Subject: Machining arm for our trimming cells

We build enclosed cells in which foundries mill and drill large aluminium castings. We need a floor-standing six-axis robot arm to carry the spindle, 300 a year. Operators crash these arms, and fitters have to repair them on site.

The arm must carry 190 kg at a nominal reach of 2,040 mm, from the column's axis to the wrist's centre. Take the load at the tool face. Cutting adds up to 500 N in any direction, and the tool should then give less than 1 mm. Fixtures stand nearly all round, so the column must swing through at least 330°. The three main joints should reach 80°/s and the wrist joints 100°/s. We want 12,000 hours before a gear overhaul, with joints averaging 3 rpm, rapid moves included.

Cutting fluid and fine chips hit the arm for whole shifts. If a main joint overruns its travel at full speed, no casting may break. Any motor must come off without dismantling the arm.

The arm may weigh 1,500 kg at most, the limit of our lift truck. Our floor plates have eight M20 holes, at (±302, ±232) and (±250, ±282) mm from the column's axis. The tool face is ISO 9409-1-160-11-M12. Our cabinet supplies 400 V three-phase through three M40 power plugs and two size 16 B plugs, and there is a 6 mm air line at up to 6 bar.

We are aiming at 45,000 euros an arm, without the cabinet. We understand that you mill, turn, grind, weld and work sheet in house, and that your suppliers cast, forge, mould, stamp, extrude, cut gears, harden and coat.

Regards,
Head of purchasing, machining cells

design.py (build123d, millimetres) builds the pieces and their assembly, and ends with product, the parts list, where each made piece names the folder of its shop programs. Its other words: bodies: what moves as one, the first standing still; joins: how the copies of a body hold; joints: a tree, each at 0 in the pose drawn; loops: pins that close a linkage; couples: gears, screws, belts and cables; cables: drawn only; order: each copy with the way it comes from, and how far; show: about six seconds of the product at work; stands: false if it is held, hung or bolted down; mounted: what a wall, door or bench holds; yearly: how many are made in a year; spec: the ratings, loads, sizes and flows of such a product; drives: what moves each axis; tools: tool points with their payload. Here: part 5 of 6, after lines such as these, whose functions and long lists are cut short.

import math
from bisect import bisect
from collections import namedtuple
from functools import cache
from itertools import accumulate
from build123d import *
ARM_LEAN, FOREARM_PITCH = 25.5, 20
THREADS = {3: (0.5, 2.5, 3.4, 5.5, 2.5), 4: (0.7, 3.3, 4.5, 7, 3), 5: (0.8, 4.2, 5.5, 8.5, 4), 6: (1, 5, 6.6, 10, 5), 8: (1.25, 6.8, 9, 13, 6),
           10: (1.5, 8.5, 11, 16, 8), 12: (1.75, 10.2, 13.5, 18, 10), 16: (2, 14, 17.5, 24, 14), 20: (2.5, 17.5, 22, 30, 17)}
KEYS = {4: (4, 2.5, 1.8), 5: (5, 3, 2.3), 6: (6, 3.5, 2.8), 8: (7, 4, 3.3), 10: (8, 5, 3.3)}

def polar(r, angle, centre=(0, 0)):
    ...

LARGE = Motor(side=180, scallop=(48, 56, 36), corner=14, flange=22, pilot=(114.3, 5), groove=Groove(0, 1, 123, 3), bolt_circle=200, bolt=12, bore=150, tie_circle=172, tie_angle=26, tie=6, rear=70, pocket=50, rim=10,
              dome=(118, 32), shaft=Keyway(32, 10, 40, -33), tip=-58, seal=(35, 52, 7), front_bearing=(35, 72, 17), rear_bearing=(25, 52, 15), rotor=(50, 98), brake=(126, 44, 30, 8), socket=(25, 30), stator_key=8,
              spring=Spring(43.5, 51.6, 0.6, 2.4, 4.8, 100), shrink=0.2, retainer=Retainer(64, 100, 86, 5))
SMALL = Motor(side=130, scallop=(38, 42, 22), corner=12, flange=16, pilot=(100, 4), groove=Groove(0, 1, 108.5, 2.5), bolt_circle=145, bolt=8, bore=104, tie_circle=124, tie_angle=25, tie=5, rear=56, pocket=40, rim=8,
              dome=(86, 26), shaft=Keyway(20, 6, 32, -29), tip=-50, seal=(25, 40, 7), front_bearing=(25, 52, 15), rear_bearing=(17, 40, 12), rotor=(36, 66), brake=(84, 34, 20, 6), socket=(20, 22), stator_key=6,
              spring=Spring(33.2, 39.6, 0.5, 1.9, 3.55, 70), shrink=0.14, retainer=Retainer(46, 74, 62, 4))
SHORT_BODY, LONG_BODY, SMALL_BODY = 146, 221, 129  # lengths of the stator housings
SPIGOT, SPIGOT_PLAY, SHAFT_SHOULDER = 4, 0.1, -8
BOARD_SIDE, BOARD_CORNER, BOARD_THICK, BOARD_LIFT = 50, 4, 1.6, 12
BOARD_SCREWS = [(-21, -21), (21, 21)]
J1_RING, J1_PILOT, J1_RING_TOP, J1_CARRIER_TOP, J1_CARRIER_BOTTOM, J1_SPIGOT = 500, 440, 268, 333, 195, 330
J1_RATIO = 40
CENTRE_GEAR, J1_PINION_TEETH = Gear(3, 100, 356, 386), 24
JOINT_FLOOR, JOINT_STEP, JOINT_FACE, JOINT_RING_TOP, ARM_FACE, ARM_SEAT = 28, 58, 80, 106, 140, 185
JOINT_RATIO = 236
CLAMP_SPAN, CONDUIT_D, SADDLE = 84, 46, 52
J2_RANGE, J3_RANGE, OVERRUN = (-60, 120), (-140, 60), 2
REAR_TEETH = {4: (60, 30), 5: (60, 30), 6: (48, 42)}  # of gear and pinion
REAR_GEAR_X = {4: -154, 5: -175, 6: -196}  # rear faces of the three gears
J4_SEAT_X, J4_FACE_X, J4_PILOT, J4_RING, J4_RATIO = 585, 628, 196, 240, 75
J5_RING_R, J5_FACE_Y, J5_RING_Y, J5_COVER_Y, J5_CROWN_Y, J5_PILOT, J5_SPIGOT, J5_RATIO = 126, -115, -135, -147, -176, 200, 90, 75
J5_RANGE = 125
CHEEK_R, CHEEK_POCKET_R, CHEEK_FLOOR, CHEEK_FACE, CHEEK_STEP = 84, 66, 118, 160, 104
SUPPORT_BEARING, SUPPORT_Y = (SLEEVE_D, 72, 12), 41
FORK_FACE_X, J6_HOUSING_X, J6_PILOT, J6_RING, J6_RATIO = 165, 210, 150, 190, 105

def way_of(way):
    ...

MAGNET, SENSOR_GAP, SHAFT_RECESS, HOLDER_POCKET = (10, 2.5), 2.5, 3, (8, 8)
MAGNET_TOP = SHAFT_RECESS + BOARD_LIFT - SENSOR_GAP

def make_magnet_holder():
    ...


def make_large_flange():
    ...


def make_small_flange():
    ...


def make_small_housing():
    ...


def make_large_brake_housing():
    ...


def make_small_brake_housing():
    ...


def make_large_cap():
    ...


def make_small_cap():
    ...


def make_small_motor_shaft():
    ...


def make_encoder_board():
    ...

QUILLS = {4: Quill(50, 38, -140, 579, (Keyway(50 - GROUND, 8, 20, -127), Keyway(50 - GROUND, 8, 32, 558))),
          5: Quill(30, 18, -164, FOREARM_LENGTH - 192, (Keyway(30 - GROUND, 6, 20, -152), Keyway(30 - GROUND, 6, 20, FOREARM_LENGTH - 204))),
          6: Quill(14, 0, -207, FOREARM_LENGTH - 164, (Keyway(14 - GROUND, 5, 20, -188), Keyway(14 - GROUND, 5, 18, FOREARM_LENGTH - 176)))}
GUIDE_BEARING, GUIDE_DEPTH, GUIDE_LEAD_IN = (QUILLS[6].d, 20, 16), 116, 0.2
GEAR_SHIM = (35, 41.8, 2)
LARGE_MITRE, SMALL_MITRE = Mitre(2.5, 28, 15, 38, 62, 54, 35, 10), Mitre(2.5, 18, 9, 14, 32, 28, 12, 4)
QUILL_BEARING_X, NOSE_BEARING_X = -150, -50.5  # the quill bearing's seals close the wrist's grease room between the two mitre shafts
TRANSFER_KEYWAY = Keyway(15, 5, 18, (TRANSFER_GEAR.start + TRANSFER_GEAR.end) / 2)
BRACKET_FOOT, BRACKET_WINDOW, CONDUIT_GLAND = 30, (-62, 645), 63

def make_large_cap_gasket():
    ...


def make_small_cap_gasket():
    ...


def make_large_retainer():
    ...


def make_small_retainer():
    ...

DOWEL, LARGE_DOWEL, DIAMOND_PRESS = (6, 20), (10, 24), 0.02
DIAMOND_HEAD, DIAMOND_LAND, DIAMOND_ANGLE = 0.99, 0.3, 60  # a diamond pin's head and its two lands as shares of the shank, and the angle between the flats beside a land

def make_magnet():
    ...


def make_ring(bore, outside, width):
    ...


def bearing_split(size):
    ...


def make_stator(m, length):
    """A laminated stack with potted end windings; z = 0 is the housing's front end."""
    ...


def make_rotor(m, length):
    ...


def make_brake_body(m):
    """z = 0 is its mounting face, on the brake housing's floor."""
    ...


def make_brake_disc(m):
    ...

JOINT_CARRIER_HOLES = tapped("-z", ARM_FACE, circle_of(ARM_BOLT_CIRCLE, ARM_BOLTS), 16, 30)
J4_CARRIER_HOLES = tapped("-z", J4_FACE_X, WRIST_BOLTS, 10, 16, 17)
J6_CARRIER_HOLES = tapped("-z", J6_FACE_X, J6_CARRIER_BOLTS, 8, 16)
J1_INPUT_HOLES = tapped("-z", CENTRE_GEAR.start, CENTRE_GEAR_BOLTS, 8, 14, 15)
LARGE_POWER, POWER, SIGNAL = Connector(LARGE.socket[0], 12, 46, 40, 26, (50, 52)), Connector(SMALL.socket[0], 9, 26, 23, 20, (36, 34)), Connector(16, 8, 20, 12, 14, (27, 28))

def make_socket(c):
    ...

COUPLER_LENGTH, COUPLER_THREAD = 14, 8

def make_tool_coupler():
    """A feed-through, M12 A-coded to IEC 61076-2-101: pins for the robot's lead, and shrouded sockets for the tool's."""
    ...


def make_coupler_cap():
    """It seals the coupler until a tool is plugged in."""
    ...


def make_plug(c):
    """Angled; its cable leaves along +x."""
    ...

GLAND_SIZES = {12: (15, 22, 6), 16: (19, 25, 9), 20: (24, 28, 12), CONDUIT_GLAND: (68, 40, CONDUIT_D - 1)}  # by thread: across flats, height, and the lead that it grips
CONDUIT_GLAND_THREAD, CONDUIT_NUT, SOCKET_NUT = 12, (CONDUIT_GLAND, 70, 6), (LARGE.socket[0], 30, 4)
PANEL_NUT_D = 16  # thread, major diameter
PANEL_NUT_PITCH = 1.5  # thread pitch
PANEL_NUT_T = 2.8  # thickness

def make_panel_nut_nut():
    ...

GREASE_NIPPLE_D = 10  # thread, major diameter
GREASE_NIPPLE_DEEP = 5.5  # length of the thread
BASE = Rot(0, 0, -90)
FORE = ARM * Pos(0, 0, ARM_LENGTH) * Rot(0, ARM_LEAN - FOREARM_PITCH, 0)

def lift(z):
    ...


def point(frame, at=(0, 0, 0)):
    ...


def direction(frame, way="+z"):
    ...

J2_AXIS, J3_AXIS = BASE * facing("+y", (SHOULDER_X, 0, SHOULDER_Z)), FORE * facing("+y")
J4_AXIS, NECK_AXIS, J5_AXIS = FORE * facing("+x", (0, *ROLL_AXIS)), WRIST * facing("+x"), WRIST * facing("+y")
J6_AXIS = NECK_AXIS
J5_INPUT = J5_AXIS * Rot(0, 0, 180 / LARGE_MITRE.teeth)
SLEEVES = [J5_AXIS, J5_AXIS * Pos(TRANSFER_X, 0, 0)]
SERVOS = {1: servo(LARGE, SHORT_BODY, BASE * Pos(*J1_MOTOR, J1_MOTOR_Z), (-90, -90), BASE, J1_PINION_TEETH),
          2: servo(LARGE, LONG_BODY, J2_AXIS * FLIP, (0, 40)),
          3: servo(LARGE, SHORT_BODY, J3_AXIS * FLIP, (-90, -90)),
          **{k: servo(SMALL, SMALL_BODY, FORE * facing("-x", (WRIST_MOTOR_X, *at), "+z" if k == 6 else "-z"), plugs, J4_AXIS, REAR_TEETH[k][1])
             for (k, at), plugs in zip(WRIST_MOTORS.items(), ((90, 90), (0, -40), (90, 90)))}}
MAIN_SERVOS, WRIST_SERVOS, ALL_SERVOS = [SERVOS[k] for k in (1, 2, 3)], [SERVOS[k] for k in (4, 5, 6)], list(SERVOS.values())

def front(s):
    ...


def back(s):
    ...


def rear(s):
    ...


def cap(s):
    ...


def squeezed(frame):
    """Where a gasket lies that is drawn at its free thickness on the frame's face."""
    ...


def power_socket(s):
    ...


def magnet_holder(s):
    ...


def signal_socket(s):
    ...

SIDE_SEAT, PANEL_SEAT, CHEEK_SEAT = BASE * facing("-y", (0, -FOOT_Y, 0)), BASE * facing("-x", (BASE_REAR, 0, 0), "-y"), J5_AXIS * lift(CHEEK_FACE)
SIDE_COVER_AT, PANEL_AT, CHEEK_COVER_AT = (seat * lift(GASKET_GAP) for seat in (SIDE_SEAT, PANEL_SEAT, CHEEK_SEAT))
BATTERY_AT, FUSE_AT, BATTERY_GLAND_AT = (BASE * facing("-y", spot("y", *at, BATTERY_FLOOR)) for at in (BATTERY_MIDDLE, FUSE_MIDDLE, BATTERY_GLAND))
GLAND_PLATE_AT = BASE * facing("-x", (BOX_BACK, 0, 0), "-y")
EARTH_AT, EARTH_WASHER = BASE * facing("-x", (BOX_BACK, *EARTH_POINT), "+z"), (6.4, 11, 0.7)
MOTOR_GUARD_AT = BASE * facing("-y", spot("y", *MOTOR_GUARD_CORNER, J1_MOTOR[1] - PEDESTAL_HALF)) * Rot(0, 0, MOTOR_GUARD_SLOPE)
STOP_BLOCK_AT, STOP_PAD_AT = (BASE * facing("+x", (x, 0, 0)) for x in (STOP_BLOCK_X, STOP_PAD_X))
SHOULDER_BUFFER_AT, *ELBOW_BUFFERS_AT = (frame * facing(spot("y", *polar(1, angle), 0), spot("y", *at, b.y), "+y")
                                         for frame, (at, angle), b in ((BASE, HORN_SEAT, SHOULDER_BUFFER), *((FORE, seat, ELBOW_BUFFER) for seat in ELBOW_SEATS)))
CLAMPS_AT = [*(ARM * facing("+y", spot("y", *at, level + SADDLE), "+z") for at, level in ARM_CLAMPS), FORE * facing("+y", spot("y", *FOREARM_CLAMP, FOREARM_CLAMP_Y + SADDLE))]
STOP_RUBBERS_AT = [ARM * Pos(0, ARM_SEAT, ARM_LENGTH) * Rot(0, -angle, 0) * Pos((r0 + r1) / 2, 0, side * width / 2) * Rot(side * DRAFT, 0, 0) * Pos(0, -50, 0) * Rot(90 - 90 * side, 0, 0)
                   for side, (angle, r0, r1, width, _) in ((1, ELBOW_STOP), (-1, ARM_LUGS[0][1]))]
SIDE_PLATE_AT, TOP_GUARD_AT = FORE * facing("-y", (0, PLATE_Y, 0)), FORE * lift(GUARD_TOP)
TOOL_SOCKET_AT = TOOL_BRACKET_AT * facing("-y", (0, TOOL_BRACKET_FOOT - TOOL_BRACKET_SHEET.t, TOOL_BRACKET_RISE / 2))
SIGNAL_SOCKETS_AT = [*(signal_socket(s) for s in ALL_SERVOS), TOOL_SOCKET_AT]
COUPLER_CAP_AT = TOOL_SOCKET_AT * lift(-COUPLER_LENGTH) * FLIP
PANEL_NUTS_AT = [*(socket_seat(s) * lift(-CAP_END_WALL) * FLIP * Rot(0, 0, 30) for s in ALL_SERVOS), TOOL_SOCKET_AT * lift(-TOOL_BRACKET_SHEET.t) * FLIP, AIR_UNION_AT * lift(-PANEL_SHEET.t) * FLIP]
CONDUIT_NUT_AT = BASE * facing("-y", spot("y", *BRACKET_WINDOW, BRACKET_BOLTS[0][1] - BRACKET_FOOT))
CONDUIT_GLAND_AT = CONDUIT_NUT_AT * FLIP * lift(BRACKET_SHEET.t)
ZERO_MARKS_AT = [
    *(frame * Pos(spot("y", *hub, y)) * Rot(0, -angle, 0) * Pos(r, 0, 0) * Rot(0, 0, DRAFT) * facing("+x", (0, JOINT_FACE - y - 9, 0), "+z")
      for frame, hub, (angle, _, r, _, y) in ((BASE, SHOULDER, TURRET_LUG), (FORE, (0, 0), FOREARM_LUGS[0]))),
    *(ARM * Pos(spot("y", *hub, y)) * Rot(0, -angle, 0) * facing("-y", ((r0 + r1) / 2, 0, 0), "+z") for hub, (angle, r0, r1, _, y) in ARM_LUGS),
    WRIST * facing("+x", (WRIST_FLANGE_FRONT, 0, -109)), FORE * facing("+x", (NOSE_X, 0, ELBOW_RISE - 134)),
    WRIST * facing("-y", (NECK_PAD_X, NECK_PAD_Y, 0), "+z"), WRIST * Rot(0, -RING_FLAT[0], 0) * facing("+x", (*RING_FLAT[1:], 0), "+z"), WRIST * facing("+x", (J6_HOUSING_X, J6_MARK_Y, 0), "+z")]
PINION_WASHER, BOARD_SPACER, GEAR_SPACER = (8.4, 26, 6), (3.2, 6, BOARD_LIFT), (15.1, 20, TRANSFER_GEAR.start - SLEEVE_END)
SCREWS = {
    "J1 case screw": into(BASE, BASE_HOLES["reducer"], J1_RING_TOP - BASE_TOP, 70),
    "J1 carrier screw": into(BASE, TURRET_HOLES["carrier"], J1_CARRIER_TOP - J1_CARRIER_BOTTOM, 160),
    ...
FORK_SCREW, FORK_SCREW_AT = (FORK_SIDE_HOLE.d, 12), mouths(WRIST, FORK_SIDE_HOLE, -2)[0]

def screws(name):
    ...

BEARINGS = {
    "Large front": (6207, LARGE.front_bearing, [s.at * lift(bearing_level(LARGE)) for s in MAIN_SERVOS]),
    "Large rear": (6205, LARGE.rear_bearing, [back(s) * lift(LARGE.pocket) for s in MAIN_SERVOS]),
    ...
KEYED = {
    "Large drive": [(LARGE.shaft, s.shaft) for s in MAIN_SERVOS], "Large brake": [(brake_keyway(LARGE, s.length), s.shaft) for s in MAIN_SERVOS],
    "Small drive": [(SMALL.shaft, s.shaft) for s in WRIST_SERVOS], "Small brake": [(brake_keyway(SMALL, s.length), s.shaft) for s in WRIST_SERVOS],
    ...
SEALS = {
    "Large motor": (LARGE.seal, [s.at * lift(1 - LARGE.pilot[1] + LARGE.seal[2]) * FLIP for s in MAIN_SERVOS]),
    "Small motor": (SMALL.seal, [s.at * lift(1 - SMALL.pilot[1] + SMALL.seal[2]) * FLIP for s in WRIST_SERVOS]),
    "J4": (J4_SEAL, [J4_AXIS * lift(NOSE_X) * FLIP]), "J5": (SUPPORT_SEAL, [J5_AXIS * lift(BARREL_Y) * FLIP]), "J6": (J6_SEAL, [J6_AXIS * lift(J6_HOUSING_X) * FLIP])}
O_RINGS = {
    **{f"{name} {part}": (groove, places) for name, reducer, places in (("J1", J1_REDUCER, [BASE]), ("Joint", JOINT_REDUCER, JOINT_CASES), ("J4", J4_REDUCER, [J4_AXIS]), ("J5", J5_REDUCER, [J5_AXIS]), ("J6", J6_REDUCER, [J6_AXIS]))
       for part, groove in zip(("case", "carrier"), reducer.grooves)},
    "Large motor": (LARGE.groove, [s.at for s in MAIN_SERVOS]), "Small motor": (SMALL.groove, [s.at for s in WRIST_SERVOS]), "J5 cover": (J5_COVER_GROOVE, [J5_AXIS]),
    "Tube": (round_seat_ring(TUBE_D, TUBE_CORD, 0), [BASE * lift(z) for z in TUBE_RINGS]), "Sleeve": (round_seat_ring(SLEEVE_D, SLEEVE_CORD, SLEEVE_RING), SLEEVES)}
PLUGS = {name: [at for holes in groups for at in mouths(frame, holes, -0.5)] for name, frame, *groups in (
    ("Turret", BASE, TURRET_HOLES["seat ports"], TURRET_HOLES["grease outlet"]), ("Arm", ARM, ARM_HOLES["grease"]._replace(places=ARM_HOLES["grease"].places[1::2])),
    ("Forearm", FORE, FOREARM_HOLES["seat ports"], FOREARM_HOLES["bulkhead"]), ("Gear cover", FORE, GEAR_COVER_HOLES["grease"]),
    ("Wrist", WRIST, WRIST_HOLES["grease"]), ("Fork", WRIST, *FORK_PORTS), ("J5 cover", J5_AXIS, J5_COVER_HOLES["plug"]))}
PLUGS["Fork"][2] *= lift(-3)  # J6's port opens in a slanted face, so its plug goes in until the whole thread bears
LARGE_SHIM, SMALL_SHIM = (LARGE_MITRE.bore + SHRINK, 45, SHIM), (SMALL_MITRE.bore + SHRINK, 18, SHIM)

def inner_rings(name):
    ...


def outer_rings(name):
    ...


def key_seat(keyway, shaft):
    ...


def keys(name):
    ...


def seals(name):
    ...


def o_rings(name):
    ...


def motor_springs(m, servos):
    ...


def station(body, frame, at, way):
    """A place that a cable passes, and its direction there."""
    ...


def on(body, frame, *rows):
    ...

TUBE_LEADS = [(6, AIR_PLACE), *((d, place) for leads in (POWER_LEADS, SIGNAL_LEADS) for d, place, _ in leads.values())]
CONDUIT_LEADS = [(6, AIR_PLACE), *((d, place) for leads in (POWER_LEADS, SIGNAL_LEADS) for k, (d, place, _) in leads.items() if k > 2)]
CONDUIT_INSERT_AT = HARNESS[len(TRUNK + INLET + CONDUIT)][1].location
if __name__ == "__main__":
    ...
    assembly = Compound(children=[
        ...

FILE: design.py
        front(SERVOS[2]) * make_rotor(LARGE, LONG_BODY),  # Long rotor-1
        *[s.shaft * make_small_motor_shaft() for s in WRIST_SERVOS],  # Small motor shaft
        *[front(s) * make_small_housing() for s in WRIST_SERVOS],  # Small housing
        *[front(s) * make_stator(SMALL, SMALL_BODY) for s in WRIST_SERVOS],  # Small stator
        *[front(s) * make_rotor(SMALL, SMALL_BODY) for s in WRIST_SERVOS],  # Small rotor
        *[s.at * make_large_flange() for s in MAIN_SERVOS],  # Large flange
        *[back(s) * make_large_brake_housing() for s in MAIN_SERVOS],  # Large brake housing
        *[cap(s) * make_large_cap() for s in MAIN_SERVOS],  # Large cap
        *[squeezed(rear(s)) * make_large_cap_gasket() for s in MAIN_SERVOS],  # Large cap gasket
        *o_rings("Large motor"),  # Large motor O-ring
        *[back(s) * lift(LARGE.pocket) * make_brake_body(LARGE) for s in MAIN_SERVOS],  # Large brake
        *[s.shaft * lift(LARGE.flange + s.length + LARGE.pocket) * make_brake_disc(LARGE) for s in MAIN_SERVOS],  # Large brake disc
        *inner_rings("Large front"),  # Large front bearing inner
        *outer_rings("Large front"),  # Large front bearing outer
        *[front(s) * lift(SPIGOT) * make_large_retainer() for s in MAIN_SERVOS],  # Large retainer
        *screws("Large retainer screw"),  # Large retainer screw
        *inner_rings("Large rear"),  # Large rear bearing inner
        *outer_rings("Large rear"),  # Large rear bearing outer
        *seals("Large motor"),  # Large motor seal
        *keys("Large drive"),  # Large drive key
        *keys("Large brake"),  # Large brake key
        *keys("Large stator"),  # Large stator key
        *motor_springs(LARGE, MAIN_SERVOS),  # Large wave spring
        *screws("Large front tie"),  # Large front tie
        *screws("Large rear tie"),  # Large rear tie
        *screws("Large cap screw"),  # Large cap screw
        *screws("Large dome screw"),  # Large dome screw
        *screws("Large earth screw"),  # Large earth screw
        *screws("Large brake screw"),  # Large brake screw
        *screws("Large board screw"),  # Large board screw
        *[s.at * make_small_flange() for s in WRIST_SERVOS],  # Small flange
        *[back(s) * make_small_brake_housing() for s in WRIST_SERVOS],  # Small brake housing
        *[cap(s) * make_small_cap() for s in WRIST_SERVOS],  # Small cap
        *[squeezed(rear(s)) * make_small_cap_gasket() for s in WRIST_SERVOS],  # Small cap gasket
        *o_rings("Small motor"),  # Small motor O-ring
        *[back(s) * lift(SMALL.pocket) * make_brake_body(SMALL) for s in WRIST_SERVOS],  # Small brake
        *[s.shaft * lift(SMALL.flange + s.length + SMALL.pocket) * make_brake_disc(SMALL) for s in WRIST_SERVOS],  # Small brake disc
        *inner_rings("Small front"),  # Small front bearing inner
        *outer_rings("Small front"),  # Small front bearing outer
        *[front(s) * lift(SPIGOT) * make_small_retainer() for s in WRIST_SERVOS],  # Small retainer
        *screws("Small retainer screw"),  # Small retainer screw
        *inner_rings("Small rear"),  # Small rear bearing inner
        *outer_rings("Small rear"),  # Small rear bearing outer
        *seals("Small motor"),  # Small motor seal
        *keys("Small drive"),  # Small drive key
        *keys("Small brake"),  # Small brake key
        *keys("Small stator"),  # Small stator key
        *motor_springs(SMALL, WRIST_SERVOS),  # Small wave spring
        *screws("Small front tie"),  # Small front tie
        *screws("Small rear tie"),  # Small rear tie
        *screws("Small cap screw"),  # Small cap screw
        *screws("Small dome screw"),  # Small dome screw
        *screws("Small earth screw"),  # Small earth screw
        *screws("Small brake screw"),  # Small brake screw
        *screws("Small board screw"),  # Small board screw
        *[magnet_holder(s) * make_magnet_holder() for s in ALL_SERVOS],  # Magnet holder
        *[magnet_holder(s) * lift(MAGNET_TOP - MAGNET[1]) * make_magnet() for s in ALL_SERVOS],  # Magnet
        *[rear(s) * lift(BOARD_LIFT) * make_encoder_board() for s in ALL_SERVOS],  # Encoder board
        *[rear(s) * Pos(*at) * make_ring(*BOARD_SPACER) for s in ALL_SERVOS for at in BOARD_SCREWS],  # Board spacer
        *[power_socket(s) * make_socket(LARGE_POWER) for s in MAIN_SERVOS],  # Large power socket
        *[power_socket(s) * make_plug(LARGE_POWER) for s in MAIN_SERVOS],  # Large power plug
        *[power_socket(s) * make_socket(POWER) for s in WRIST_SERVOS],  # Power socket
        *[power_socket(s) * make_plug(POWER) for s in WRIST_SERVOS],  # Power plug
        *[signal_socket(s) * make_socket(SIGNAL) for s in ALL_SERVOS],  # Signal socket
        TOOL_SOCKET_AT * make_tool_coupler(),  # Tool coupler-1
        COUPLER_CAP_AT * make_coupler_cap(),  # Coupler cap-1
        *[at * make_plug(SIGNAL) for at in SIGNAL_SOCKETS_AT],  # Signal plug
        *[at * make_panel_nut_nut() for at in PANEL_NUTS_AT],  # Panel nut
    ])

# ---- The product


def one(name, k=0):
    return f"{name}-{k + 1}"


def some(name, count, k=0):
    """The k-th set of so many copies."""
    return [one(name, k * count + n) for n in range(count)]


def every(*names):
    return [copy for name in names for copy in some(name, len(SCREWS[name].seats))]


def all_plugs(*names):
    return [copy for name in names for copy in some(f"{name} plug", len(PLUGS[name]))]


def firsts(*names):
    return [one(name) for name in names]


def made(name, material, finish):
    return {name: {"folder": name.lower().replace(" ", "_"), "material": material, "finish": finish}}


def thread(male, d, pitch, start, end):
    return {"male": male, "d": d, "pitch": pitch, "from": [0, 0, start], "to": [0, 0, end]}


def tapped_threads(holes):
    return [{"male": False, "d": holes.d, "pitch": THREADS[holes.d][0], "from": list(p), "to": list(Vector(p) + way_of(holes.way) * holes.thread)} for p in holes.places]


def bought(name, material, finish, grams, *threads):
    return {"bought": name, "material": material, "finish": finish, "grams": round(grams, 1), **({"threads": list(threads)} if threads else {})}


def ring_grams(bore, outside, width, density=7.8):
    return math.pi / 4 * (outside**2 - bore**2) * width * density / 1000


def reducer_pieces(joint, name, grams, carrier=(), input_threads=()):
    return {f"{joint} reducer {part}": bought(name, "alloy steel", finish, weight, *threads)
            for part, finish, weight, threads in zip(("case", "carrier", "input"), ("black paint", "blackened steel", "steel"), grams, ((), carrier, input_threads))}


def bearing_pieces(name, number, size, _):
    if number in (6202, 6203, 6205):
        return {f"{name} bearing {ring}": {"bought": f"BEARING {number}"} for ring in ("inner", "outer")}
    label, split = f"sealed deep groove ball bearing {number} 2RS C3, {size[0]} x {size[1]} x {size[2]}", bearing_split(size)
    return {f"{name} bearing {ring}": bought(label, "bearing steel 100Cr6", "steel", ring_grams(a, b, size[2], 5.5)) for ring, a, b in (("inner", size[0], split), ("outer", split, size[1]))}


def motor_pieces(body, m, length, rating):
    name = f"frameless AC servo motor {m.bore} x {length - 48} with PTC thermistor, {rating}"
    return {f"{body} stator": bought(name, "laminated silicon steel and copper", "copper", ring_grams(m.rotor[1], m.bore, length - 30, 7)),
            f"{body} rotor": bought(name, "steel ring with neodymium magnets", "nickel", ring_grams(*m.rotor, length - 52, 7.5)),
            **made(f"{body} housing", ALUMINIUM, BLACK), **made(f"{body} motor shaft", SHAFT_STEEL, "steel")}


def brake_pieces(size, m, torque):
    name = f"spring-applied servo holding brake {torque} N m, 90 V, bore {m.brake[2]}, {m.brake[0]} x {m.brake[1]}"
    return {f"{size} brake": bought(name, "mild steel S235", "zinc steel", ring_grams(m.brake[2] + 16, *m.brake[:2], 6)), f"{size} brake disc": bought(name, "steel hub with linings", "black linings", ring_grams(m.brake[2], m.brake[0] - 30, 8, 6))}


def connector_pieces(kind, c, rating, grams, pitch=1):
    return {f"{kind} socket": bought(f"circular connector M{c.coupling}, panel socket, {rating}", "brass", "black paint", grams, thread(True, c.thread, 1.5, 0, -c.length), thread(True, c.coupling, pitch, c.height, 6)),
            f"{kind} plug": bought(f"circular connector M{c.coupling}, angled cable plug, {rating}", "zinc", "black paint", 2 * grams, thread(False, c.coupling, pitch, 6, c.height))}


IRON, ALUMINIUM, GEAR_STEEL, SHAFT_STEEL, SHEET_STEEL = "ductile iron", "aluminium 6061-T6", "case-hardening steel 16MnCr5", "steel C45", "steel DC01"
TOUGH_STEEL, BRACKET_STEEL = "alloy steel 42CrMo4", "structural steel S355"  # the first is bought quenched and tempered
HARD_SHAFT, SOFT_ALUMINIUM = "hardened shaft steel", "aluminium 1050-H14"
CAST_ALUMINIUM, STAINLESS, PLASTIC, RUBBER = "aluminium A356", "stainless steel 304", "PA6-GF30", "rubber NBR"
YELLOW, GREY, BLACK = "#f8d410 paint", "#5a5a5e paint", "#17191d paint"
PIECES = {name: entry for names, material, finish in (
    (["Base"], IRON, GREY), (["Turret", "Lower arm", "Wrist body", "Fork"], IRON, YELLOW), (["Forearm"], CAST_ALUMINIUM, YELLOW),
    (["Gear cover", "J5 cover"], ALUMINIUM, YELLOW), (["J6 housing", "Large flange", "Small flange", "Large brake housing", "Small brake housing"], ALUMINIUM, BLACK),
    (["Large cap", "Small cap"], PLASTIC, "#e8141a plastic"), (["Encoder board"], "FR4", "green"), (["Stop rubber"], RUBBER, "grey rubber"), (["Zero mark"], STAINLESS, "stainless steel"),
    (["Centre gear", "J1 pinion", "J4 pinion", "J5 pinion", "J6 pinion", "J4 gear", "J5 gear", "J6 gear", "Transfer gear", "J6 mitre shaft"], GEAR_STEEL, "steel"),
    (["J4 drive shaft", "J5 drive shaft", "J5 mitre shaft", "Bearing sleeve", "Quill spacer"], SHAFT_STEEL, "steel"), (["Cross shaft"], TOUGH_STEEL, "steel"), (["J6 drive shaft"], HARD_SHAFT, "steel"),
    (["Cable tube", "Magnet holder"], ALUMINIUM, "aluminium"),
    (["Swing stop"], BRACKET_STEEL, "blackened steel"), (["Tool flange", "Stop pad"], SHAFT_STEEL, "blackened steel"), (["Side cover"], SHEET_STEEL, GREY), (["Side plate"], SHEET_STEEL, BLACK), (["Conduit clamp"], SHEET_STEEL, "zinc steel"),
    (["Connector panel"], BRACKET_STEEL, GREY), (["Motor guard"], BRACKET_STEEL, BLACK), (["Cable bracket", "Top guard", "Tool bracket", "Cheek cover"], BRACKET_STEEL, YELLOW),
    (["Zero plate", "Gland plate", "Large retainer", "Small retainer"], BRACKET_STEEL, "zinc steel"), (["Stop block", "Shoulder buffer", "Elbow buffer"], SOFT_ALUMINIUM, BLACK),
    (["Side gasket", "Panel gasket", "Cheek gasket", "Large cap gasket", "Small cap gasket"], RUBBER, "black rubber"))
    for piece in names for name, entry in made(piece, material, finish).items()}
# The reducers' ratings and masses are estimates from catalogue units of the same diameters. The short and the long motor share a lamination, which gives 0.31 N m a millimetre
PIECES |= {
    **reducer_pieces("J1", "sealed hollow cycloidal reducer, 4900 N m, peak 12000 N m, 40 to 1", (33000, 108000, 7500), input_threads=tapped_threads(J1_INPUT_HOLES)),
    **reducer_pieces("Joint", "sealed two-stage cycloidal reducer, 7000 N m at 15 rpm, 9700 N m at 5 rpm, peak 17500 N m, 236 to 1", (16000, 53200, 1900), tapped_threads(JOINT_CARRIER_HOLES)),
    **reducer_pieces("J4", "sealed and greased hollow cycloidal reducer, 1500 N m, peak 3700 N m, 75 to 1", (4800, 13000, 1100), tapped_threads(J4_CARRIER_HOLES)),
    **reducer_pieces("J5", "sealed cycloidal reducer, 1500 N m, peak 3700 N m, 75 to 1", (7800, 15000, 1200)),
    **reducer_pieces("J6", "sealed cycloidal reducer, 800 N m, peak 2000 N m, 105 to 1", (2100, 4700, 260), tapped_threads(J6_CARRIER_HOLES)),
    **motor_pieces("Short", LARGE, SHORT_BODY, "400 V, 30 N m at stall, 5 kW, to 3600 rpm"), **motor_pieces("Long", LARGE, LONG_BODY, "400 V, 53 N m at stall, 8 kW, to 3600 rpm"), **motor_pieces("Small", SMALL, SMALL_BODY, "400 V, 12 N m at stall, 2.5 kW, to 4000 rpm"),
    **brake_pieces("Large", LARGE, 60), **brake_pieces("Small", SMALL, 16),
    **connector_pieces("Large power", LARGE_POWER, "8 pins, 630 V, 70 A", 170, 1.5), **connector_pieces("Power", POWER, "8 pins, 630 V, 30 A", 60), **connector_pieces("Signal", SIGNAL, "8 pins, 30 V, 2 A", 15),
    "Tool coupler": bought("circular connector M12, bulkhead feed-through coupler, male to female, 8 pins, 30 V, 2 A, IP67", "brass", "black paint", 24, thread(True, SIGNAL.thread, 1.5, 0, -COUPLER_LENGTH),
                           thread(True, SIGNAL.coupling, 1, SIGNAL.height, 6), thread(False, SIGNAL.coupling, 1, -COUPLER_LENGTH, COUPLER_THREAD + 1 - COUPLER_LENGTH)),
    "Coupler cap": bought("sealing screw cap M12x1 for unused ports, IP67", "PA6", "black plastic", 2, thread(True, SIGNAL.coupling, 1, 0, -COUPLER_THREAD)),
    "Main socket": bought(f"circular connector M{LARGE_POWER.coupling}, bulkhead socket for the cabinet's cable, 8 pins, 630 V, 70 A", "brass", "black paint", 170, thread(True, LARGE_POWER.thread, 1.5, 0, -LARGE_POWER.length)),
    **{piece: entry for name, bearing in BEARINGS.items() for piece, entry in bearing_pieces(name, *bearing).items()},
    **{name: {"bought": f"{'ISO7380' if s.button else 'ISO4762'} M{s.d}x{s.length}", "finish": "zinc steel" if s.button else "blackened steel"} for name, s in SCREWS.items()},
    **{f"{name} key": bought(f"parallel key DIN6885 A {k.width} x {KEYS[k.width][0]} x {k.length}, steel C45", "steel C45", "bright steel", k.width * KEYS[k.width][0] * k.length * 0.0073) for name, ((k, _), *_) in KEYED.items()},
    **{f"{name} seal": bought(f"rotary shaft seal {size[0]} x {size[1]} x {size[2]}, type AS, FKM", "rubber FKM", "black rubber", ring_grams(*size, 2.2)) for name, (size, _) in SEALS.items()},
    **{f"{name} O-ring": {"bought": f"ORING {g.middle - g.cord:g}x{g.cord:g}"} for name, (g, _) in O_RINGS.items()},
    **{f"{size} mitre": bought(f"mitre gear, module {m.module}, {m.teeth} teeth, bore {m.bore}, carburised and ground", "alloy steel", "steel", grams) for size, m, grams in (("Large", LARGE_MITRE, 330), ("Small", SMALL_MITRE, 110))},

    **{f"{name} bearing {ring}": bought(label, material, "bright steel", share * grams)
       for name, label, grams in (("Nose", "drawn cup needle bearing HK1512, 15 x 21 x 12", 11), ("Guide", "drawn cup needle bearing HK1416 2RS, sealed and greased, 14 x 20 x 16", 13))
       for ring, material, share in (("outer", "case-hardened sheet steel", 0.55), ("inner", "bearing steel 100Cr6 needles in a steel cage", 0.45))},
    **{f"{size} wave spring": bought(f"wave spring washer for bearing {BEARINGS[f'{size} rear'][0]}, {s.outside} x {s.bore} x {s.t}, {s.newtons} N at {s.fitted}, free height {s.free}", "spring steel", "bright steel",
                                     ring_grams(s.bore, s.outside, s.t)) | {"flexible": True} for size, s in (("Large", LARGE.spring), ("Small", SMALL.spring))},
    **{f"{name} circlip": bought(label, "spring steel", "blackened steel", grams) | {"flexible": True} for name, label, grams in (
        ("Pinion", "shaft circlip DIN 471 50 x 2", 10), ("Neck", "bore circlip DIN 472 80 x 2.5", 22), ("Quill", "bore circlip DIN 472 28 x 1.2", 1.8), ("Small", "shaft circlip DIN 471 15 x 1", 0.7))},
    **{name: bought(f"{kind} {size[0]:.3g} x {size[1]} x {size[2]}", "steel", "steel", ring_grams(*size)) for name, kind, size in (
        ("Large shim", "shim ring DIN 988", LARGE_SHIM), ("Small shim", "shim ring DIN 988", SMALL_SHIM), ("Gear shim", "shim ring for bearing housings", GEAR_SHIM),
        ("Pinion washer", "hardened shaft end washer", PINION_WASHER), ("Board spacer", "spacer sleeve", BOARD_SPACER), ("Gear spacer", "spacer sleeve", GEAR_SPACER), ("Earth washer", "serrated lock washer DIN 6798 A", EARTH_WASHER))},
    "Nut": {"bought": "ISO7040 M5"}, "Fork screw": {"bought": "ISO4026 M{}x{}".format(*FORK_SCREW), "finish": "zinc steel"},
    "Dowel": {"bought": "ISO2338 {}x{}".format(*DOWEL)},
    **{name: bought(f"diamond locating pin, hardened, press-fit shank {d} r6 x {length // 2}, head {DIAMOND_HEAD * d:.2f} x {length // 2}", "steel", "steel", 0.85 * ring_grams(0, d, length))
       for name, (d, length) in (("Diamond dowel", DOWEL), ("Large dowel", LARGE_DOWEL))},
    "Magnet": bought(f"sensor magnet {MAGNET[0]} x {MAGNET[1]}, NdFeB N35SH, diametrally magnetised", "neodymium magnet", "nickel", 1.5),
    **{f"{name} plug": bought("taper screw plug DIN 906 M10x1", "steel", "zinc steel", 4, thread(True, 10, 1, 0, -8)) for name in PLUGS},
    **{f"{name} gland": bought(f"cable gland M{d}x1.5", "PA6", "black plastic", d / 2, thread(True, d, 1.5, 0, -8)) for name, d in (("Large", 20), ("Medium", 16), ("Small", 12), ("Battery", 12))},
    "Panel nut": bought("thin panel nut M16x1.5, hexagon 19, 2.8 thick, brass", "brass", "nickel", 3.1, thread(False, PANEL_NUT_D, PANEL_NUT_PITCH, 0, PANEL_NUT_T)),
    "Grease nipple": bought("grease nipple M10x1, DIN 71412 A, straight", "zinc steel", "zinc steel", 6.1, thread(True, GREASE_NIPPLE_D, 1, -GREASE_NIPPLE_DEEP, 0)),
    "Air valve": bought("purge air regulator M16x1.5, 0.1 bar, with push-in elbow for 6 mm tube", "aluminium", "#8494a4 paint", 110, thread(True, 16, 1.5, 0, -10)),
    "Air union": bought("push-in bulkhead union M16x1.5, 6 mm tube, 10 bar", "brass", "nickel", 40, thread(True, 16, 1.5, 0, -10)),
    "Conduit gland": bought("conduit gland M63x1.5 for corrugated conduit 46", "PA6", "black plastic", 85, thread(True, CONDUIT_GLAND, 1.5, 0, -CONDUIT_GLAND_THREAD)),
    **{f"{name} nut": bought(f"lock nut M{d}x1.5, hexagon {across}, {height} thick, brass", "brass", "nickel", ring_grams(d, 1.05 * across, height, 8.5), thread(False, d, 1.5, 0, height))
       for name, (d, across, height) in (("Conduit", CONDUIT_NUT), ("Socket", SOCKET_NUT))},
    "Conduit liner": bought("rubber clamp insert 52 x 52 for conduit 46", RUBBER, "black rubber", 50), "Tube bush": bought("edge protection bush for a bore of 85", "PA6", "black plastic", 20),
    **{f"{name} insert": bought(f"multi-hole strain relief insert {d}, slit, for {len(leads)} leads", RUBBER, "black rubber", grams) for name, d, leads, grams in (("Tube", 85, TUBE_LEADS, 160), ("Conduit", CONDUIT_D, CONDUIT_LEADS, 22))},
    **{f"Earth {part}": bought("crimp ring terminal M6, yellow, 4-6 mm2", *rest) for part, *rest in (("terminal", "copper, tinned", "tin", 1.9), ("sleeve", "pvc", "yellow plastic", 0.2))},
    "Fuse holder": bought("chassis fuse holder with fuse 5 x 20, T 0.5 A", "PA6", "black plastic", 9),
    "Base socket": bought("heavy-duty connector 16 B, bulkhead socket with modular inserts and earth contact, 500 V, 35 A", "aluminium", "grey paint", 220),
    "Battery holder": bought("battery holder 4 x D, leads, 6 V", "PP", "black plastic", 90), "Cell": bought("alkaline cell D, LR20, 1.5 V", "steel", "nickel", 140)}

# Each motor's copies: size, length, number among its size, and number among its length
MOTOR_NAMES = {1: ("Large", "Short", 0, 0), 2: ("Large", "Long", 1, 0), 3: ("Large", "Short", 2, 1), **{k: ("Small", "Small", k - 4, k - 4) for k in (4, 5, 6)}}


def of_motor(axis, *parts):
    size, body, k, n = MOTOR_NAMES[axis]
    sets = {"front tie": 4, "rear tie": 4, "cap screw": 4, "dome screw": 4, "retainer screw": 4, "brake screw": 3, "board screw": 2}

    def copies(part):
        if part in ("motor shaft", "housing", "stator", "rotor"):
            return [one(f"{body} {part}", n)]
        if part.startswith("power") and size == "Small":
            return [one(part.capitalize(), k)]
        if part.startswith("Earth"):  # the first of each is the base's
            return [one(part, axis)]
        return some(part, 1 + (part == "Board spacer"), axis - 1) if part[0].isupper() else some(f"{size} {part}", sets.get(part, 1), k)

    return [copy for part in parts for copy in copies(part)]


def fixed_parts(*axes):
    return [copy for axis in axes for copy in of_motor(
        axis, "flange", "housing", "stator", "brake housing", "brake", "cap", "cap gasket", "front bearing outer", "rear bearing outer", "motor seal", "motor O-ring", "front tie", "rear tie", "cap screw", "brake screw", "board screw",
        "dome screw", "earth screw", "retainer", "retainer screw", "stator key", "wave spring", "power socket", "power plug", "Earth washer", "Earth terminal", "Earth sleeve", "Panel nut", "Encoder board", "Board spacer", "Signal socket", "Signal plug")]


def turning_parts(axis):
    return of_motor(axis, "motor shaft", "rotor", "brake disc", "front bearing inner", "rear bearing inner", "drive key", "brake key", "Magnet holder", "Magnet")


BODIES = {
    "base": firsts("Base"),
    "turret": [*firsts("Turret", "J1 reducer carrier", "Cable tube", "Pinion bearing outer", "Cable bracket", "Motor guard", "Stop block", "Stop pad", "Shoulder buffer", "Joint reducer case", "Joint case O-ring", "Zero mark"),
               *firsts("Conduit gland", "Conduit nut", "Tube insert", "Tube bush"),
               *fixed_parts(1, 2), "J1 carrier O-ring-1", "Grease nipple-3", *some("Tube O-ring", 2), *all_plugs("Turret"),
               *every("J1 carrier screw", "Tube screw", "J1 motor screw", "Bracket screw", "Motor guard screw", "Stop block screw", "Stop pad screw", "Shoulder buffer screw", "Boss screw", "J2 case screw", "J2 motor screw")],
    "lower arm": ["Lower arm-1", *some("Zero mark", 2, 1),
                  *(copy for name in ("Joint reducer carrier", "Joint carrier O-ring", "Large dowel", "Stop rubber", "Grease nipple", "Arm plug", "Conduit clamp", "Conduit liner") for copy in some(name, 2)),
                  *every("J2 carrier screw", "J3 carrier screw", "Lower clamp screw", "Upper clamp screw")],
    "forearm": [*firsts("Forearm", "Gear cover", "Side plate", "Air valve", "Top guard", "Tool bracket", "Conduit insert", "Gear shim", "Bulkhead bearing outer", "J4 reducer case", "J4 case O-ring", "J4 seal"), *fixed_parts(3, 4, 5, 6), *all_plugs("Forearm", "Gear cover"),
                "Joint reducer case-2", "Joint case O-ring-2", "Panel nut-7", "Conduit clamp-3", "Conduit liner-3", "Zero mark-2", "Zero mark-6", "J6 gear bearing outer-2", "Tool coupler-1", "Coupler cap-1", "Signal plug-7",
                *some("Elbow buffer", 2), *firsts("Dowel", "Diamond dowel"), *some("Nut", 2),
                *every("J3 case screw", "J3 motor screw", "Forearm clamp screw", "Gear cover screw", "Side plate screw", "Near guard screw", "Far guard screw", "Tool bracket screw", "Elbow buffer screw", "Lug screw", "Wrist motor screw", "J4 case screw")],
    "wrist": [*firsts("Wrist body", "J4 reducer carrier", "J5 reducer carrier", "Neck circlip", "Support bearing outer", "J5 seal", "J4 carrier O-ring", "J5 carrier O-ring", "Wrist plug"), "Zero mark-5", "Zero mark-7", "Diamond dowel-2", "Diamond dowel-3",
              *some("Neck bearing outer", 2), *every("J4 carrier screw", "J5 carrier screw")],
    "fork": [*firsts("Fork", "Fork screw", "J5 reducer case", "J5 case O-ring", "J5 cover", "J5 cover O-ring", "Support bearing inner", "Cheek cover", "Cheek gasket", "J6 reducer case", "J6 case O-ring", "J6 housing", "J6 seal"), "Zero mark-8", "Zero mark-9",
             *all_plugs("Fork", "J5 cover"), *some("Bearing sleeve", 2), *some("Sleeve O-ring", 2), *some("Sleeve bearing outer", 4), *every("J5 case screw", "Sleeve screw", "Cheek cover screw", "J6 case screw", "J6 housing screw", "Mark screw", "Tail screw")],
    "flange": [*firsts("Tool flange", "J6 reducer carrier"), "Diamond dowel-4", *every("J6 carrier screw")],
    "J1 centre gear": [*firsts("Centre gear", "J1 reducer input"), *every("Centre gear screw")],
    "J1 rotor": [*turning_parts(1), *firsts("J1 pinion", "Pinion bearing inner", "Pinion circlip", "J1 pinion screw")],
    **{f"J{k} rotor": [*turning_parts(k), one("Joint reducer input", k - 2)] for k in (2, 3)},
    **{f"J{k} rotor": [*turning_parts(k), one(f"J{k} pinion"), one("Pinion washer", k - 4), one("Wrist pinion screw", k - 4)] for k in (4, 5, 6)},
    "J4 shaft": firsts("J4 drive shaft", "J4 gear", "J4 rear key", "J4 front key", "J4 reducer input", "Bulkhead bearing inner", "Middle bearing outer"),
    "J5 shaft": [*firsts("J5 drive shaft", "J5 gear", "J5 rear key", "J5 front key", "Middle bearing inner", "J6 gear bearing outer"), *some("Guide bearing outer", 2)],
    "J6 shaft": [*firsts("J6 drive shaft", "J6 gear", "J6 rear key", "J6 front key"), *some("J6 gear bearing inner", 2), *some("Guide bearing inner", 2)],
    "J5 mitre shaft": [*firsts("J5 mitre shaft", "Large mitre", "Large mitre key", "Large shim", "Quill spacer", "Quill circlip", "Quill bearing outer", "Nose bearing outer"), *some("Neck bearing inner", 2)],
    "J6 mitre shaft": firsts("J6 mitre shaft", "Small mitre", "Small mitre key", "Small shim", "Small circlip", "Quill bearing inner", "Nose bearing inner"),
    "J5 input": ["J5 reducer input-1", "Large mitre-2", "Large mitre key-2", "Large shim-2"],
    **{f"cross shaft {k + 1}": [*(one(name, k) for name in ("Cross shaft", "Transfer key", "Gear spacer")), *(one(name, k + 1) for name in ("Small mitre", "Small mitre key", "Small shim", "Small circlip")),
                                *some("Sleeve bearing inner", 2, k), *["Transfer gear-2"] * k] for k in (0, 1)},
    "transfer gear": ["Transfer gear-1"],
    "J6 input": ["J6 reducer input-1", "Small mitre-4", "Small mitre key-4", "Small shim-4"]}

# A bearing is pressed by one ring only, and its other ring slides; the motors' front bearings are the exception, and are fitted ring by ring
JOINS = [
    *([*of_motor(axis, a, b), how] for axis in SERVOS for a, b, how in (
        ("stator", "housing", "press"), ("rotor", "motor shaft", "glue"), ("Magnet holder", "motor shaft", "glue"), ("Magnet", "Magnet holder", "glue"), ("motor seal", "flange", "press"),
        ("front bearing outer", "flange", "press"), ("front bearing inner", "motor shaft", "press"), ("rear bearing inner", "motor shaft", "press"))),
    *([*firsts(a, b), "press"] for a, b in (
        ("Pinion bearing inner", "J1 pinion"), ("Bulkhead bearing inner", "J4 gear"), ("Middle bearing inner", "J5 gear"), ("Nose bearing outer", "J5 mitre shaft"), ("Quill bearing inner", "J6 mitre shaft"),
        ("Support bearing outer", "Wrist body"), ("J4 seal", "Forearm"), ("J5 seal", "Wrist body"), ("J6 seal", "J6 housing"), ("Dowel", "Forearm"), ("Diamond dowel", "Forearm"),
        ("Swing stop", "Base"), ("Tube insert", "Cable tube"), ("Tube bush", "Cable tube"), ("Large mitre", "J5 mitre shaft"), ("Small mitre", "J6 mitre shaft"), *((f"J{k} gear", f"J{k} drive shaft") for k in QUILLS))),
    *([one(a, k), one(b), how] for k in (0, 1) for a, b, how in (
        ("J6 gear bearing inner", "J6 gear", "press"), ("Neck bearing inner", "J5 mitre shaft", "press"), ("Large dowel", "Lower arm", "press"),
        ("Guide bearing outer", "J5 drive shaft", "press"), ("Stop rubber", "Lower arm", "glue"))),
    *([one("Sleeve bearing inner", k), one("Cross shaft", k // 2), "press"] for k in range(4)),
    *([a, b, "press"] for a, b in (("Large mitre-2", "J5 reducer input-1"), ("Small mitre-2", "Cross shaft-1"), ("Small mitre-3", "Cross shaft-2"), ("Small mitre-4", "J6 reducer input-1"),
                                   ("Diamond dowel-2", "Wrist body-1"), ("Diamond dowel-3", "J5 reducer carrier-1"), ("Diamond dowel-4", "Tool flange-1"), ("Conduit insert-1", "Conduit liner-3"))),
    *([*of_motor(axis, f"{use} key", "motor shaft"), "press"] for axis in SERVOS for use in ("drive", "brake")),
    *([one(f"J{k} {end} key"), one(f"J{k} drive shaft"), "press"] for k in QUILLS for end in ("rear", "front")),
    *([cell, "Battery holder-1", "snap"] for cell in some("Cell", 4)),
    *([one("Zero mark", k), one(link), "glue"] for k, link in enumerate(("Turret", "Forearm", "Lower arm", "Lower arm", "Wrist body", "Forearm", "Wrist body", "Fork", "J6 housing")))]


def hinge(name, on, moves, frame, level=0, ends=None):
    return {"name": name, "type": "hinge", "on": on, "moves": moves, "at": point(frame, (0, 0, level)), "axis": direction(frame), **({"range": list(ends)} if ends else {})}


def standing(count):
    """The axes before a wrist axis are held by their drives while it runs."""
    return {"after": {f"J{k + 1}": 0 for k in range(count)}}


JOINTS = [
    hinge("J1", "base", "turret", BASE, J1_RING_TOP, (-166, 166)),
    hinge("J2", "turret", "lower arm", J2_AXIS, JOINT_RING_TOP, [ARM_LEAN + end for end in J2_RANGE]),
    hinge("J3", "lower arm", "forearm", J3_AXIS, JOINT_RING_TOP, J3_RANGE),
    hinge("J4", "forearm", "wrist", J4_AXIS, J4_SEAT_X, (-360, 360)) | standing(3),
    hinge("J5", "wrist", "fork", J5_AXIS, J5_FACE_Y, (-J5_RANGE, J5_RANGE)) | standing(4),
    hinge("J6", "fork", "flange", J6_AXIS, FORK_FACE_X, (-360, 360)) | standing(5),
    hinge("J1 centre gear", "turret", "J1 centre gear", BASE, J1_RING_TOP),
    *(hinge(f"J{k} rotor", "turret" if k < 3 else "forearm", f"J{k} rotor", s.at, s.size.flange) for k, s in SERVOS.items()),
    *(hinge(f"J{k} shaft", "forearm", f"J{k} shaft", J4_AXIS, REAR_GEAR_X[k]) for k in QUILLS),
    *(hinge(f"J{k} mitre shaft", "wrist", f"J{k} mitre shaft", NECK_AXIS, QUILL_BEARING_X) for k in (5, 6)),
    hinge("J5 input", "fork", "J5 input", J5_AXIS, J5_FACE_Y),
    hinge("cross shaft 1", "wrist", "cross shaft 1", J5_AXIS, SUPPORT_Y),
    hinge("transfer gear", "fork", "transfer gear", J5_AXIS, TRANSFER_KEYWAY.z),
    hinge("cross shaft 2", "fork", "cross shaft 2", SLEEVES[1], CHEEK_FLOOR),
    hinge("J6 input", "fork", "J6 input", J6_AXIS, FORK_FACE_X)]


def couple(follows, drive, ratio, follower, driver):
    return {"follows": follows, "drive": drive, "ratio": ratio, "between": [follower, driver], **({"unit": True} if "reducer" in follower and "reducer" in driver else {})}


COUPLES = [
    couple("J1 centre gear", "J1", J1_RATIO, "J1 reducer input-1", "J1 reducer carrier-1"),
    couple("J1 rotor", "J1 centre gear", -CENTRE_GEAR.teeth / J1_PINION_TEETH, "J1 pinion-1", "Centre gear-1"),
    couple("J2 rotor", "J2", -JOINT_RATIO, "Joint reducer input-1", "Joint reducer carrier-1"),
    couple("J3 rotor", "J3", -JOINT_RATIO, "Joint reducer input-2", "Joint reducer carrier-2"),
    couple("J4 shaft", "J4", J4_RATIO, "J4 reducer input-1", "J4 reducer carrier-1"),
    couple("J5 input", "J5", -J5_RATIO - 1, "J5 reducer input-1", "J5 reducer carrier-1"),  # against the fork, which itself turns once
    couple("J5 mitre shaft", "J5 input", -J5_RATIO / (J5_RATIO + 1), "Large mitre-1", "Large mitre-2"),
    couple("J6 input", "J6", J6_RATIO, "J6 reducer input-1", "J6 reducer carrier-1"),
    couple("cross shaft 2", "J6 input", -1, "Small mitre-3", "Small mitre-4"),
    couple("transfer gear", "cross shaft 2", -1, "Transfer gear-1", "Transfer gear-2"),
    couple("J6 mitre shaft", "cross shaft 1", 1, "Small mitre-1", "Small mitre-2"),
    *(couple(f"J{k} rotor", f"J{k} shaft", gear / pinion, f"J{k} pinion-1", f"J{k} gear-1") for k, (gear, pinion) in REAR_TEETH.items())]


def key_loop(hub, shaft, key):
    keyway, _ = KEYED[key][0]
    seat = key_seat(*KEYED[key][0])
    return {"between": [hub, shaft], "type": "slot", "at": point(seat, (0, 0, KEYS[keyway.width][0] - 1)), "axis": direction(seat), "along": direction(seat, "+x")}


LOOPS = [key_loop("transfer gear", "cross shaft 1", "Transfer"), *(key_loop(f"J{k} mitre shaft", f"J{k} shaft", f"J{k} front") for k in (6, 5))]
# Rated is the motor's torque at stall, times the ratio, times 0.8, or the reducer's rating if that is less. At full stretch J2 holds 7800 N m and needs 4400 more to reach its speed in 0.5 s.
DRIVES = [{"joint": f"J{k}", "by": of_motor(k, "stator", "rotor"), "rated": rated, "peak": peak, "speed": speed, "brake": True, **({"with": f"J{k - 1}"} if k > 4 else {})} for k, rated, peak, speed in (
    (1, 4000, 10000, 105), (2, 9700, 17500, 90), (3, 5600, 14000, 90), (4, 1400, 3500, 120), (5, 1400, 3500, 120), (6, 800, 2000, 200))]


def put(copies, frame=None, travel=0):
    """A step: the copies come in along the frame's z, from below it if the travel is negative."""
    copies = [copies if copies[0] == "@" or copies[-1].isdigit() else one(copies)] if isinstance(copies, str) else copies
    return {"put": copies, **({"from": direction(frame, "+z" if travel > 0 else "-z"), "travel": abs(travel)} if frame else {})}


def round_corner(copies, frame, *moves):
    """A step with several straight moves in the frame, from the copies' place outward."""
    return {"put": copies, "path": [[round(Vector(move).length * v, 4) for v in direction(frame, move)] for move in moves]}


def screw_in(name, count=0, k=0):
    s = SCREWS[name]
    return put(some(name, count or len(s.seats), k), s.seats[k * count], s.length + 2)


def key_in(name, k=0):
    return put(one(f"{name} key", k), key_seat(*KEYED[name][k]), 12)


def plugs_in(name):
    return [put(one(f"{name} plug", k), at, 12) for k, at in enumerate(PLUGS[name])]


def bearing_in(name, travel, k=0):
    return put([one(f"{name} bearing {ring}", k) for ring in ("inner", "outer")], BEARINGS[name][2][k], travel)


def unit(joint, k=0):
    return [one(f"{joint} reducer {part}", k) for part in ("case", "carrier", "input")]


def group(name, *steps):
    return {"group": name, "steps": list(steps)}


def motor_steps(axis, *last):
    """The motor is built on the bench; last are the steps that fit its pinion."""
    (size, _, k, _), s, name = MOTOR_NAMES[axis], SERVOS[axis], f"J{axis} motor"
    part = lambda part, travel=0, frame=s.at: put(of_motor(axis, *part.split(" and ")), frame if travel else None, travel)
    return [group(f"{name} rotor", part("motor shaft"), part("rotor", s.length + 80), key_in(f"{size} brake", k), part("Magnet holder", 10), part("Magnet", 6)),
            group(f"{name} stack", part("stator"), key_in(f"{size} stator", k)), group(f"{name} stator", part("housing"), put(f"@{name} stack", s.at, s.length)),
            group(f"{name} brake", part("brake housing"), part("wave spring", -75), bearing_in(f"{size} rear", -75, k), part("brake and brake disc", -60), screw_in(f"{size} brake screw", 3, k)),
            group(f"{name} cap", part("cap"), part("Panel nut", -5, signal_socket(s)), part("Signal socket", 10, signal_socket(s))),
            group(name, part("flange"), bearing_in(f"{size} front", 25, k), part("retainer", 10), screw_in(f"{size} retainer screw", 4, k),
                  put(f"@{name} rotor", s.at, 90), part("motor seal", -65), put(f"@{name} stator", s.at, s.length + 80), screw_in(f"{size} front tie", 4, k),
                  put(f"@{name} brake", s.at, 90), screw_in(f"{size} rear tie", 4, k), part("Earth washer", 6), part("Earth terminal and Earth sleeve", 8), screw_in(f"{size} earth screw", 1, k),
                  part("cap gasket", 14), part("Board spacer", 6), part("Encoder board", 10), screw_in(f"{size} board screw", 2, k), put(f"@{name} cap", s.at, 22),
                  screw_in(f"{size} cap screw", 4, k), screw_in(f"{size} dome screw", 4, k), part("power socket", 15, power_socket(s)), part("motor O-ring", -65), key_in(f"{size} drive", k), *last)]


def cartridge_steps(k):
    at = SLEEVES[k]
    return [group(f"cross shaft {k + 1} with mitre", put(one("Cross shaft", k)), bearing_in("Sleeve", 125, 2 * k), put(one("Small shim", k + 1), at, -22), key_in("Small mitre", k + 1), put(one("Small mitre", k + 1), at, -25)),
            group(f"cartridge {k + 1}", put(one("Bearing sleeve", k)), put(one("Sleeve O-ring", k), at, -66), put(f"@cross shaft {k + 1} with mitre", at, -125), bearing_in("Sleeve", 45, 2 * k + 1),
                  put(one("Gear spacer", k), at, 32), key_in("Transfer", k))]


ORDER = [
    group("J1 pinion with bearing", put("J1 pinion"), bearing_in("Pinion", 110), put("Pinion circlip", BASE, 92)),
    *motor_steps(1, put("@J1 pinion with bearing", BASE, -55), screw_in("J1 pinion screw")), *motor_steps(2), *motor_steps(3),
    *(step for k in QUILLS for step in motor_steps(k, put(f"J{k} pinion", SERVOS[k].at, -48), put(one("Pinion washer", k - 4), SERVOS[k].at, -50), screw_in("Wrist pinion screw", 1, k - 4))),

    group("J6 mitre shaft with bearing", put("J6 mitre shaft"), bearing_in("Quill", 140), put("Small circlip", NECK_AXIS, 132)),
    group("mitre shafts", put("J5 mitre shaft"), bearing_in("Neck", -48), bearing_in("Neck", 45, 1), put("Large shim", NECK_AXIS, 28), key_in("Large mitre"), put("Large mitre", NECK_AXIS, 30),
          put(firsts("Nose bearing inner", "Nose bearing outer"), NECK_AXIS, 32), put("@J6 mitre shaft with bearing", NECK_AXIS, -205), put("Quill spacer", NECK_AXIS, -70), put("Quill circlip", NECK_AXIS, -32),
          put("Small shim", NECK_AXIS, 22), key_in("Small mitre"), put("Small mitre", NECK_AXIS, 22)),
    *cartridge_steps(0), *cartridge_steps(1),
    group("J5 reducer", put(unit("J5")), put("J5 case O-ring", J5_AXIS, 85), put("J5 carrier O-ring", J5_AXIS, 30), put("J5 cover O-ring", J5_AXIS, -30),
          put("Diamond dowel-3", J5_AXIS, 12), put("Large shim-2", J5_AXIS, 28), round_corner(["Large mitre key-2"], J5_INPUT, (6, 0, 0), (0, 0, 30)), put("Large mitre-2", J5_AXIS, 30)),
    group("J6 reducer", put(unit("J6")), put("J6 case O-ring", J6_AXIS, -35), put("Small shim-4", J6_AXIS, -22), key_in("Small mitre", 3), put("Small mitre-4", J6_AXIS, -25)),
    group("J6 housing with seal", put("J6 housing"), put("J6 seal", J6_AXIS, 12)), group("tool flange", put("Tool flange"), put("Diamond dowel-4", J6_AXIS, -12)),
    group("wrist unit", put("Wrist body"), put("@mitre shafts", NECK_AXIS, -255), put("Neck circlip", NECK_AXIS, -75), bearing_in("Support", 25), put("J5 seal", J5_AXIS, 10), *plugs_in("Wrist"),
          put("Diamond dowel-2", NECK_AXIS, -12)),

    group("J4 quill", put("J4 drive shaft"), key_in("J4 rear"), key_in("J4 front"), put("J4 gear", J4_AXIS, -30), bearing_in("Bulkhead", 715)),
    group("J5 quill", put("J5 drive shaft"), *(put([one(f"Guide bearing {ring}", k) for ring in ("inner", "outer")], J4_AXIS, side * (GUIDE_DEPTH + 4)) for k, side in enumerate((-1, 1))),
          key_in("J5 rear"), key_in("J5 front"), put("J5 gear", J4_AXIS, -26), bearing_in("Middle", 860)),
    group("J6 quill", put("J6 drive shaft"), key_in("J6 rear"), put("J6 gear", J4_AXIS, -45), bearing_in("J6 gear", 910), bearing_in("J6 gear", -12, 1)),
    group("gear cover", put("Gear cover"), put("Gear shim", J4_AXIS, 14)), group("lower arm", put("Lower arm"), put(some("Large dowel", 2), J2_AXIS, -14)),
    *(group(f"saddle {k + 1}", put(one("Conduit clamp", k)), put(one("Conduit liner", k), at, -60)) for k, at in enumerate(CLAMPS_AT)),
    group("J3 reducer", put(unit("Joint", 1)), put("Joint case O-ring-2", J3_AXIS, -80), put("Joint carrier O-ring-2", J3_AXIS, 12)),
    group("J4 reducer", put(unit("J4")), put("J4 case O-ring", J4_AXIS, -60), put("J4 carrier O-ring", J4_AXIS, 12)),
    group("guard", put("Top guard"), put("Tool bracket", FORE, 10), screw_in("Tool bracket screw"), put(some("Nut", 2), FORE, -10), put("Tool coupler", TOOL_SOCKET_AT, 15), put("Panel nut-7", TOOL_SOCKET_AT, -13),
          put("Coupler cap", COUPLER_CAP_AT, 10)),
    group("forearm unit", put("Forearm"), *plugs_in("Forearm"), put("@J3 reducer", J3_AXIS, 140), screw_in("J3 case screw"), put("@J4 reducer", J4_AXIS, 120), screw_in("J4 case screw"), put("J4 seal", J4_AXIS, 12),
          put("@J4 quill", J4_AXIS, -790), put("@J5 quill", J4_AXIS, -905), put("@J6 quill", J4_AXIS, -935), key_in("J6 front"),
          put(firsts("Dowel", "Diamond dowel"), J4_AXIS, -12), put("@gear cover", J4_AXIS, -15), screw_in("Gear cover screw"), *plugs_in("Gear cover"),
          *(put(f"@J{k} motor", SERVOS[k].at, 100) for k in QUILLS), screw_in("Wrist motor screw"), put(some("Elbow buffer", 2), J3_AXIS, 35),
          *(screw_in("Elbow buffer screw", 1, k) for k in (0, 1)), screw_in("Lug screw")),

    group("J1 reducer", put(unit("J1")), put("J1 case O-ring", BASE, -30), put("J1 carrier O-ring", BASE, 35), put("Centre gear", BASE, 10), screw_in("Centre gear screw")),
    group("J2 reducer", put(unit("Joint")), put("Joint case O-ring", J2_AXIS, -80), put("Joint carrier O-ring", J2_AXIS, 12)),
    group("cable tube", put("Cable tube"), put("Tube O-ring-2", BASE, -232), put("Tube O-ring-1", BASE, -20), put("Tube bush", BASE, -18)),
    group("gland plate", put("Gland plate"), put([*some("Large gland", 3), *some("Medium gland", 3), *some("Small gland", 9)], GLAND_PLATE_AT, -10)),
    group("panel", put("Connector panel"), put("Air union", PANEL_AT, 25), put("Panel nut-8", PANEL_AT, -20), put(some("Main socket", 3), PANEL_AT, 15), put(some("Socket nut", 3), PANEL_AT, -10)),
    put("Base"), put("Swing stop", BASE, 115), put("Zero plate", BASE, 15), screw_in("Zero plate screw"), put("@J1 reducer", BASE, 90), screw_in("J1 case screw"),
    put("Turret", BASE, 120), screw_in("J1 carrier screw"), put("@cable tube", BASE, 260), screw_in("Tube screw"), *plugs_in("Turret"),
    put("Cable bracket", BASE, 20), screw_in("Bracket screw"), put("Conduit gland", CONDUIT_GLAND_AT, 14), put("Conduit nut", CONDUIT_NUT_AT, 10), put("Tube insert", BASE, 26),
    put("@J1 motor", BASE, 190), screw_in("J1 motor screw"), put("Grease nipple-3", J2_AXIS, -10),
    put("Stop block", STOP_BLOCK_AT, 25), screw_in("Stop block screw"), put("Stop pad", STOP_PAD_AT, 10), screw_in("Stop pad screw"), put("Shoulder buffer", SHOULDER_BUFFER_AT, 10), screw_in("Shoulder buffer screw"),
    put("@J2 reducer", J2_AXIS, 90), screw_in("J2 case screw"),
    put("@lower arm", J2_AXIS, 60), screw_in("J2 carrier screw"), put("@J2 motor", J2_AXIS, -300), screw_in("J2 motor screw"),
    *(put(one("Stop rubber", k), at, 8) for k, at in enumerate(STOP_RUBBERS_AT)), put("@forearm unit", J3_AXIS, -120), screw_in("J3 carrier screw"), put("@J3 motor", J3_AXIS, -220), screw_in("J3 motor screw"),
    put("@wrist unit", J4_AXIS, 110),
    *(round_corner(some("J4 carrier screw", 5, k), J4_AXIS, (0, 0, 42), polar(120, 45 + 90 * k)) for k in range(4)), put("Fork", NECK_AXIS, 215),
    put("@J5 reducer", J5_AXIS, -90), screw_in("J5 carrier screw"), put("J5 cover", J5_AXIS, -30), screw_in("J5 case screw"), *plugs_in("J5 cover"), *plugs_in("Fork"),
    put("@cartridge 1", J5_AXIS, 150), put("@cartridge 2", J5_AXIS, 150), screw_in("Sleeve screw"), *(put(one("Transfer gear", k), J5_AXIS, 30) for k in (0, 1)), put(["Small circlip-2", "Small circlip-3"], J5_AXIS, 12),
    put("Cheek gasket", J5_AXIS, 10), put("Cheek cover", J5_AXIS, 10), screw_in("Cheek cover screw"),
    put("@J6 reducer", J6_AXIS, 80), screw_in("J6 case screw"), put("@J6 housing with seal", J6_AXIS, 50), screw_in("J6 housing screw"), put("@tool flange", J6_AXIS, 20), screw_in("J6 carrier screw"),
    put(some("Grease nipple", 2), J2_AXIS, 15), *plugs_in("Arm"),
    put("Side plate", SIDE_PLATE_AT, 10), screw_in("Side plate screw"), put("Air valve", SIDE_PLATE_AT, 12), put("@guard", FORE, 240), screw_in("Near guard screw"), screw_in("Far guard screw"),
    *(step for k, name in enumerate(("Lower", "Upper", "Forearm")) for step in (put(f"@saddle {k + 1}", CLAMPS_AT[k], 10), screw_in(f"{name} clamp screw"))), put("Conduit insert", CONDUIT_INSERT_AT, 14),
    *(put(of_motor(k, "power plug"), power_socket(s), 22) for k, s in SERVOS.items()), *(put(one("Signal plug", k), at, 10) for k, at in enumerate(SIGNAL_SOCKETS_AT)),
    put("Motor guard", MOTOR_GUARD_AT, 190), screw_in("Motor guard screw"),
    put(firsts("Battery holder", "Fuse holder", "Battery gland"), BATTERY_AT, 55), screw_in("Holder screw"), put(some("Cell", 4), BATTERY_AT, 45),
    put("Side gasket", SIDE_SEAT, 10), put("Side cover", SIDE_SEAT, 10), screw_in("Side cover screw"),
    *(put(one("Zero mark", k), at, 5) for k, at in enumerate(ZERO_MARKS_AT)), screw_in("Mark screw"), screw_in("Datum screw"), screw_in("Boss screw"), screw_in("Tail screw"), put("Fork screw", FORK_SCREW_AT, 15),
    put("@gland plate", PANEL_SEAT, 125), screw_in("Gland plate screw"), put("Earth washer", EARTH_AT, 95), put(firsts("Earth terminal", "Earth sleeve"), EARTH_AT, 95), screw_in("Earth screw"),
    put("Panel gasket", PANEL_SEAT, 10), put("@panel", PANEL_SEAT, 25), screw_in("Panel screw"), put(some("Base socket", 2), PANEL_AT, 15), screw_in("Base socket screw")]


def strand(planes, place):
    return [(body, plane.from_local_coords(place), plane.z_dir) for body, plane in planes]


def cable(d, finish, *stations):
    return {"d": d, "finish": finish, "through": [[body, [round(v, 2) for v in at], [round(v, 4) for v in way]] for body, at, way in stations]}


def into_plug(body, socket, c):
    return station(body, socket, (c.outlet[1], 0, c.outlet[0]), "-x")


def through_gland(at, d):
    return on("base", at, (0, 0, -8, 0, 0, 1), (0, 0, GLAND_SIZES[d][1], 0, 0, 1))
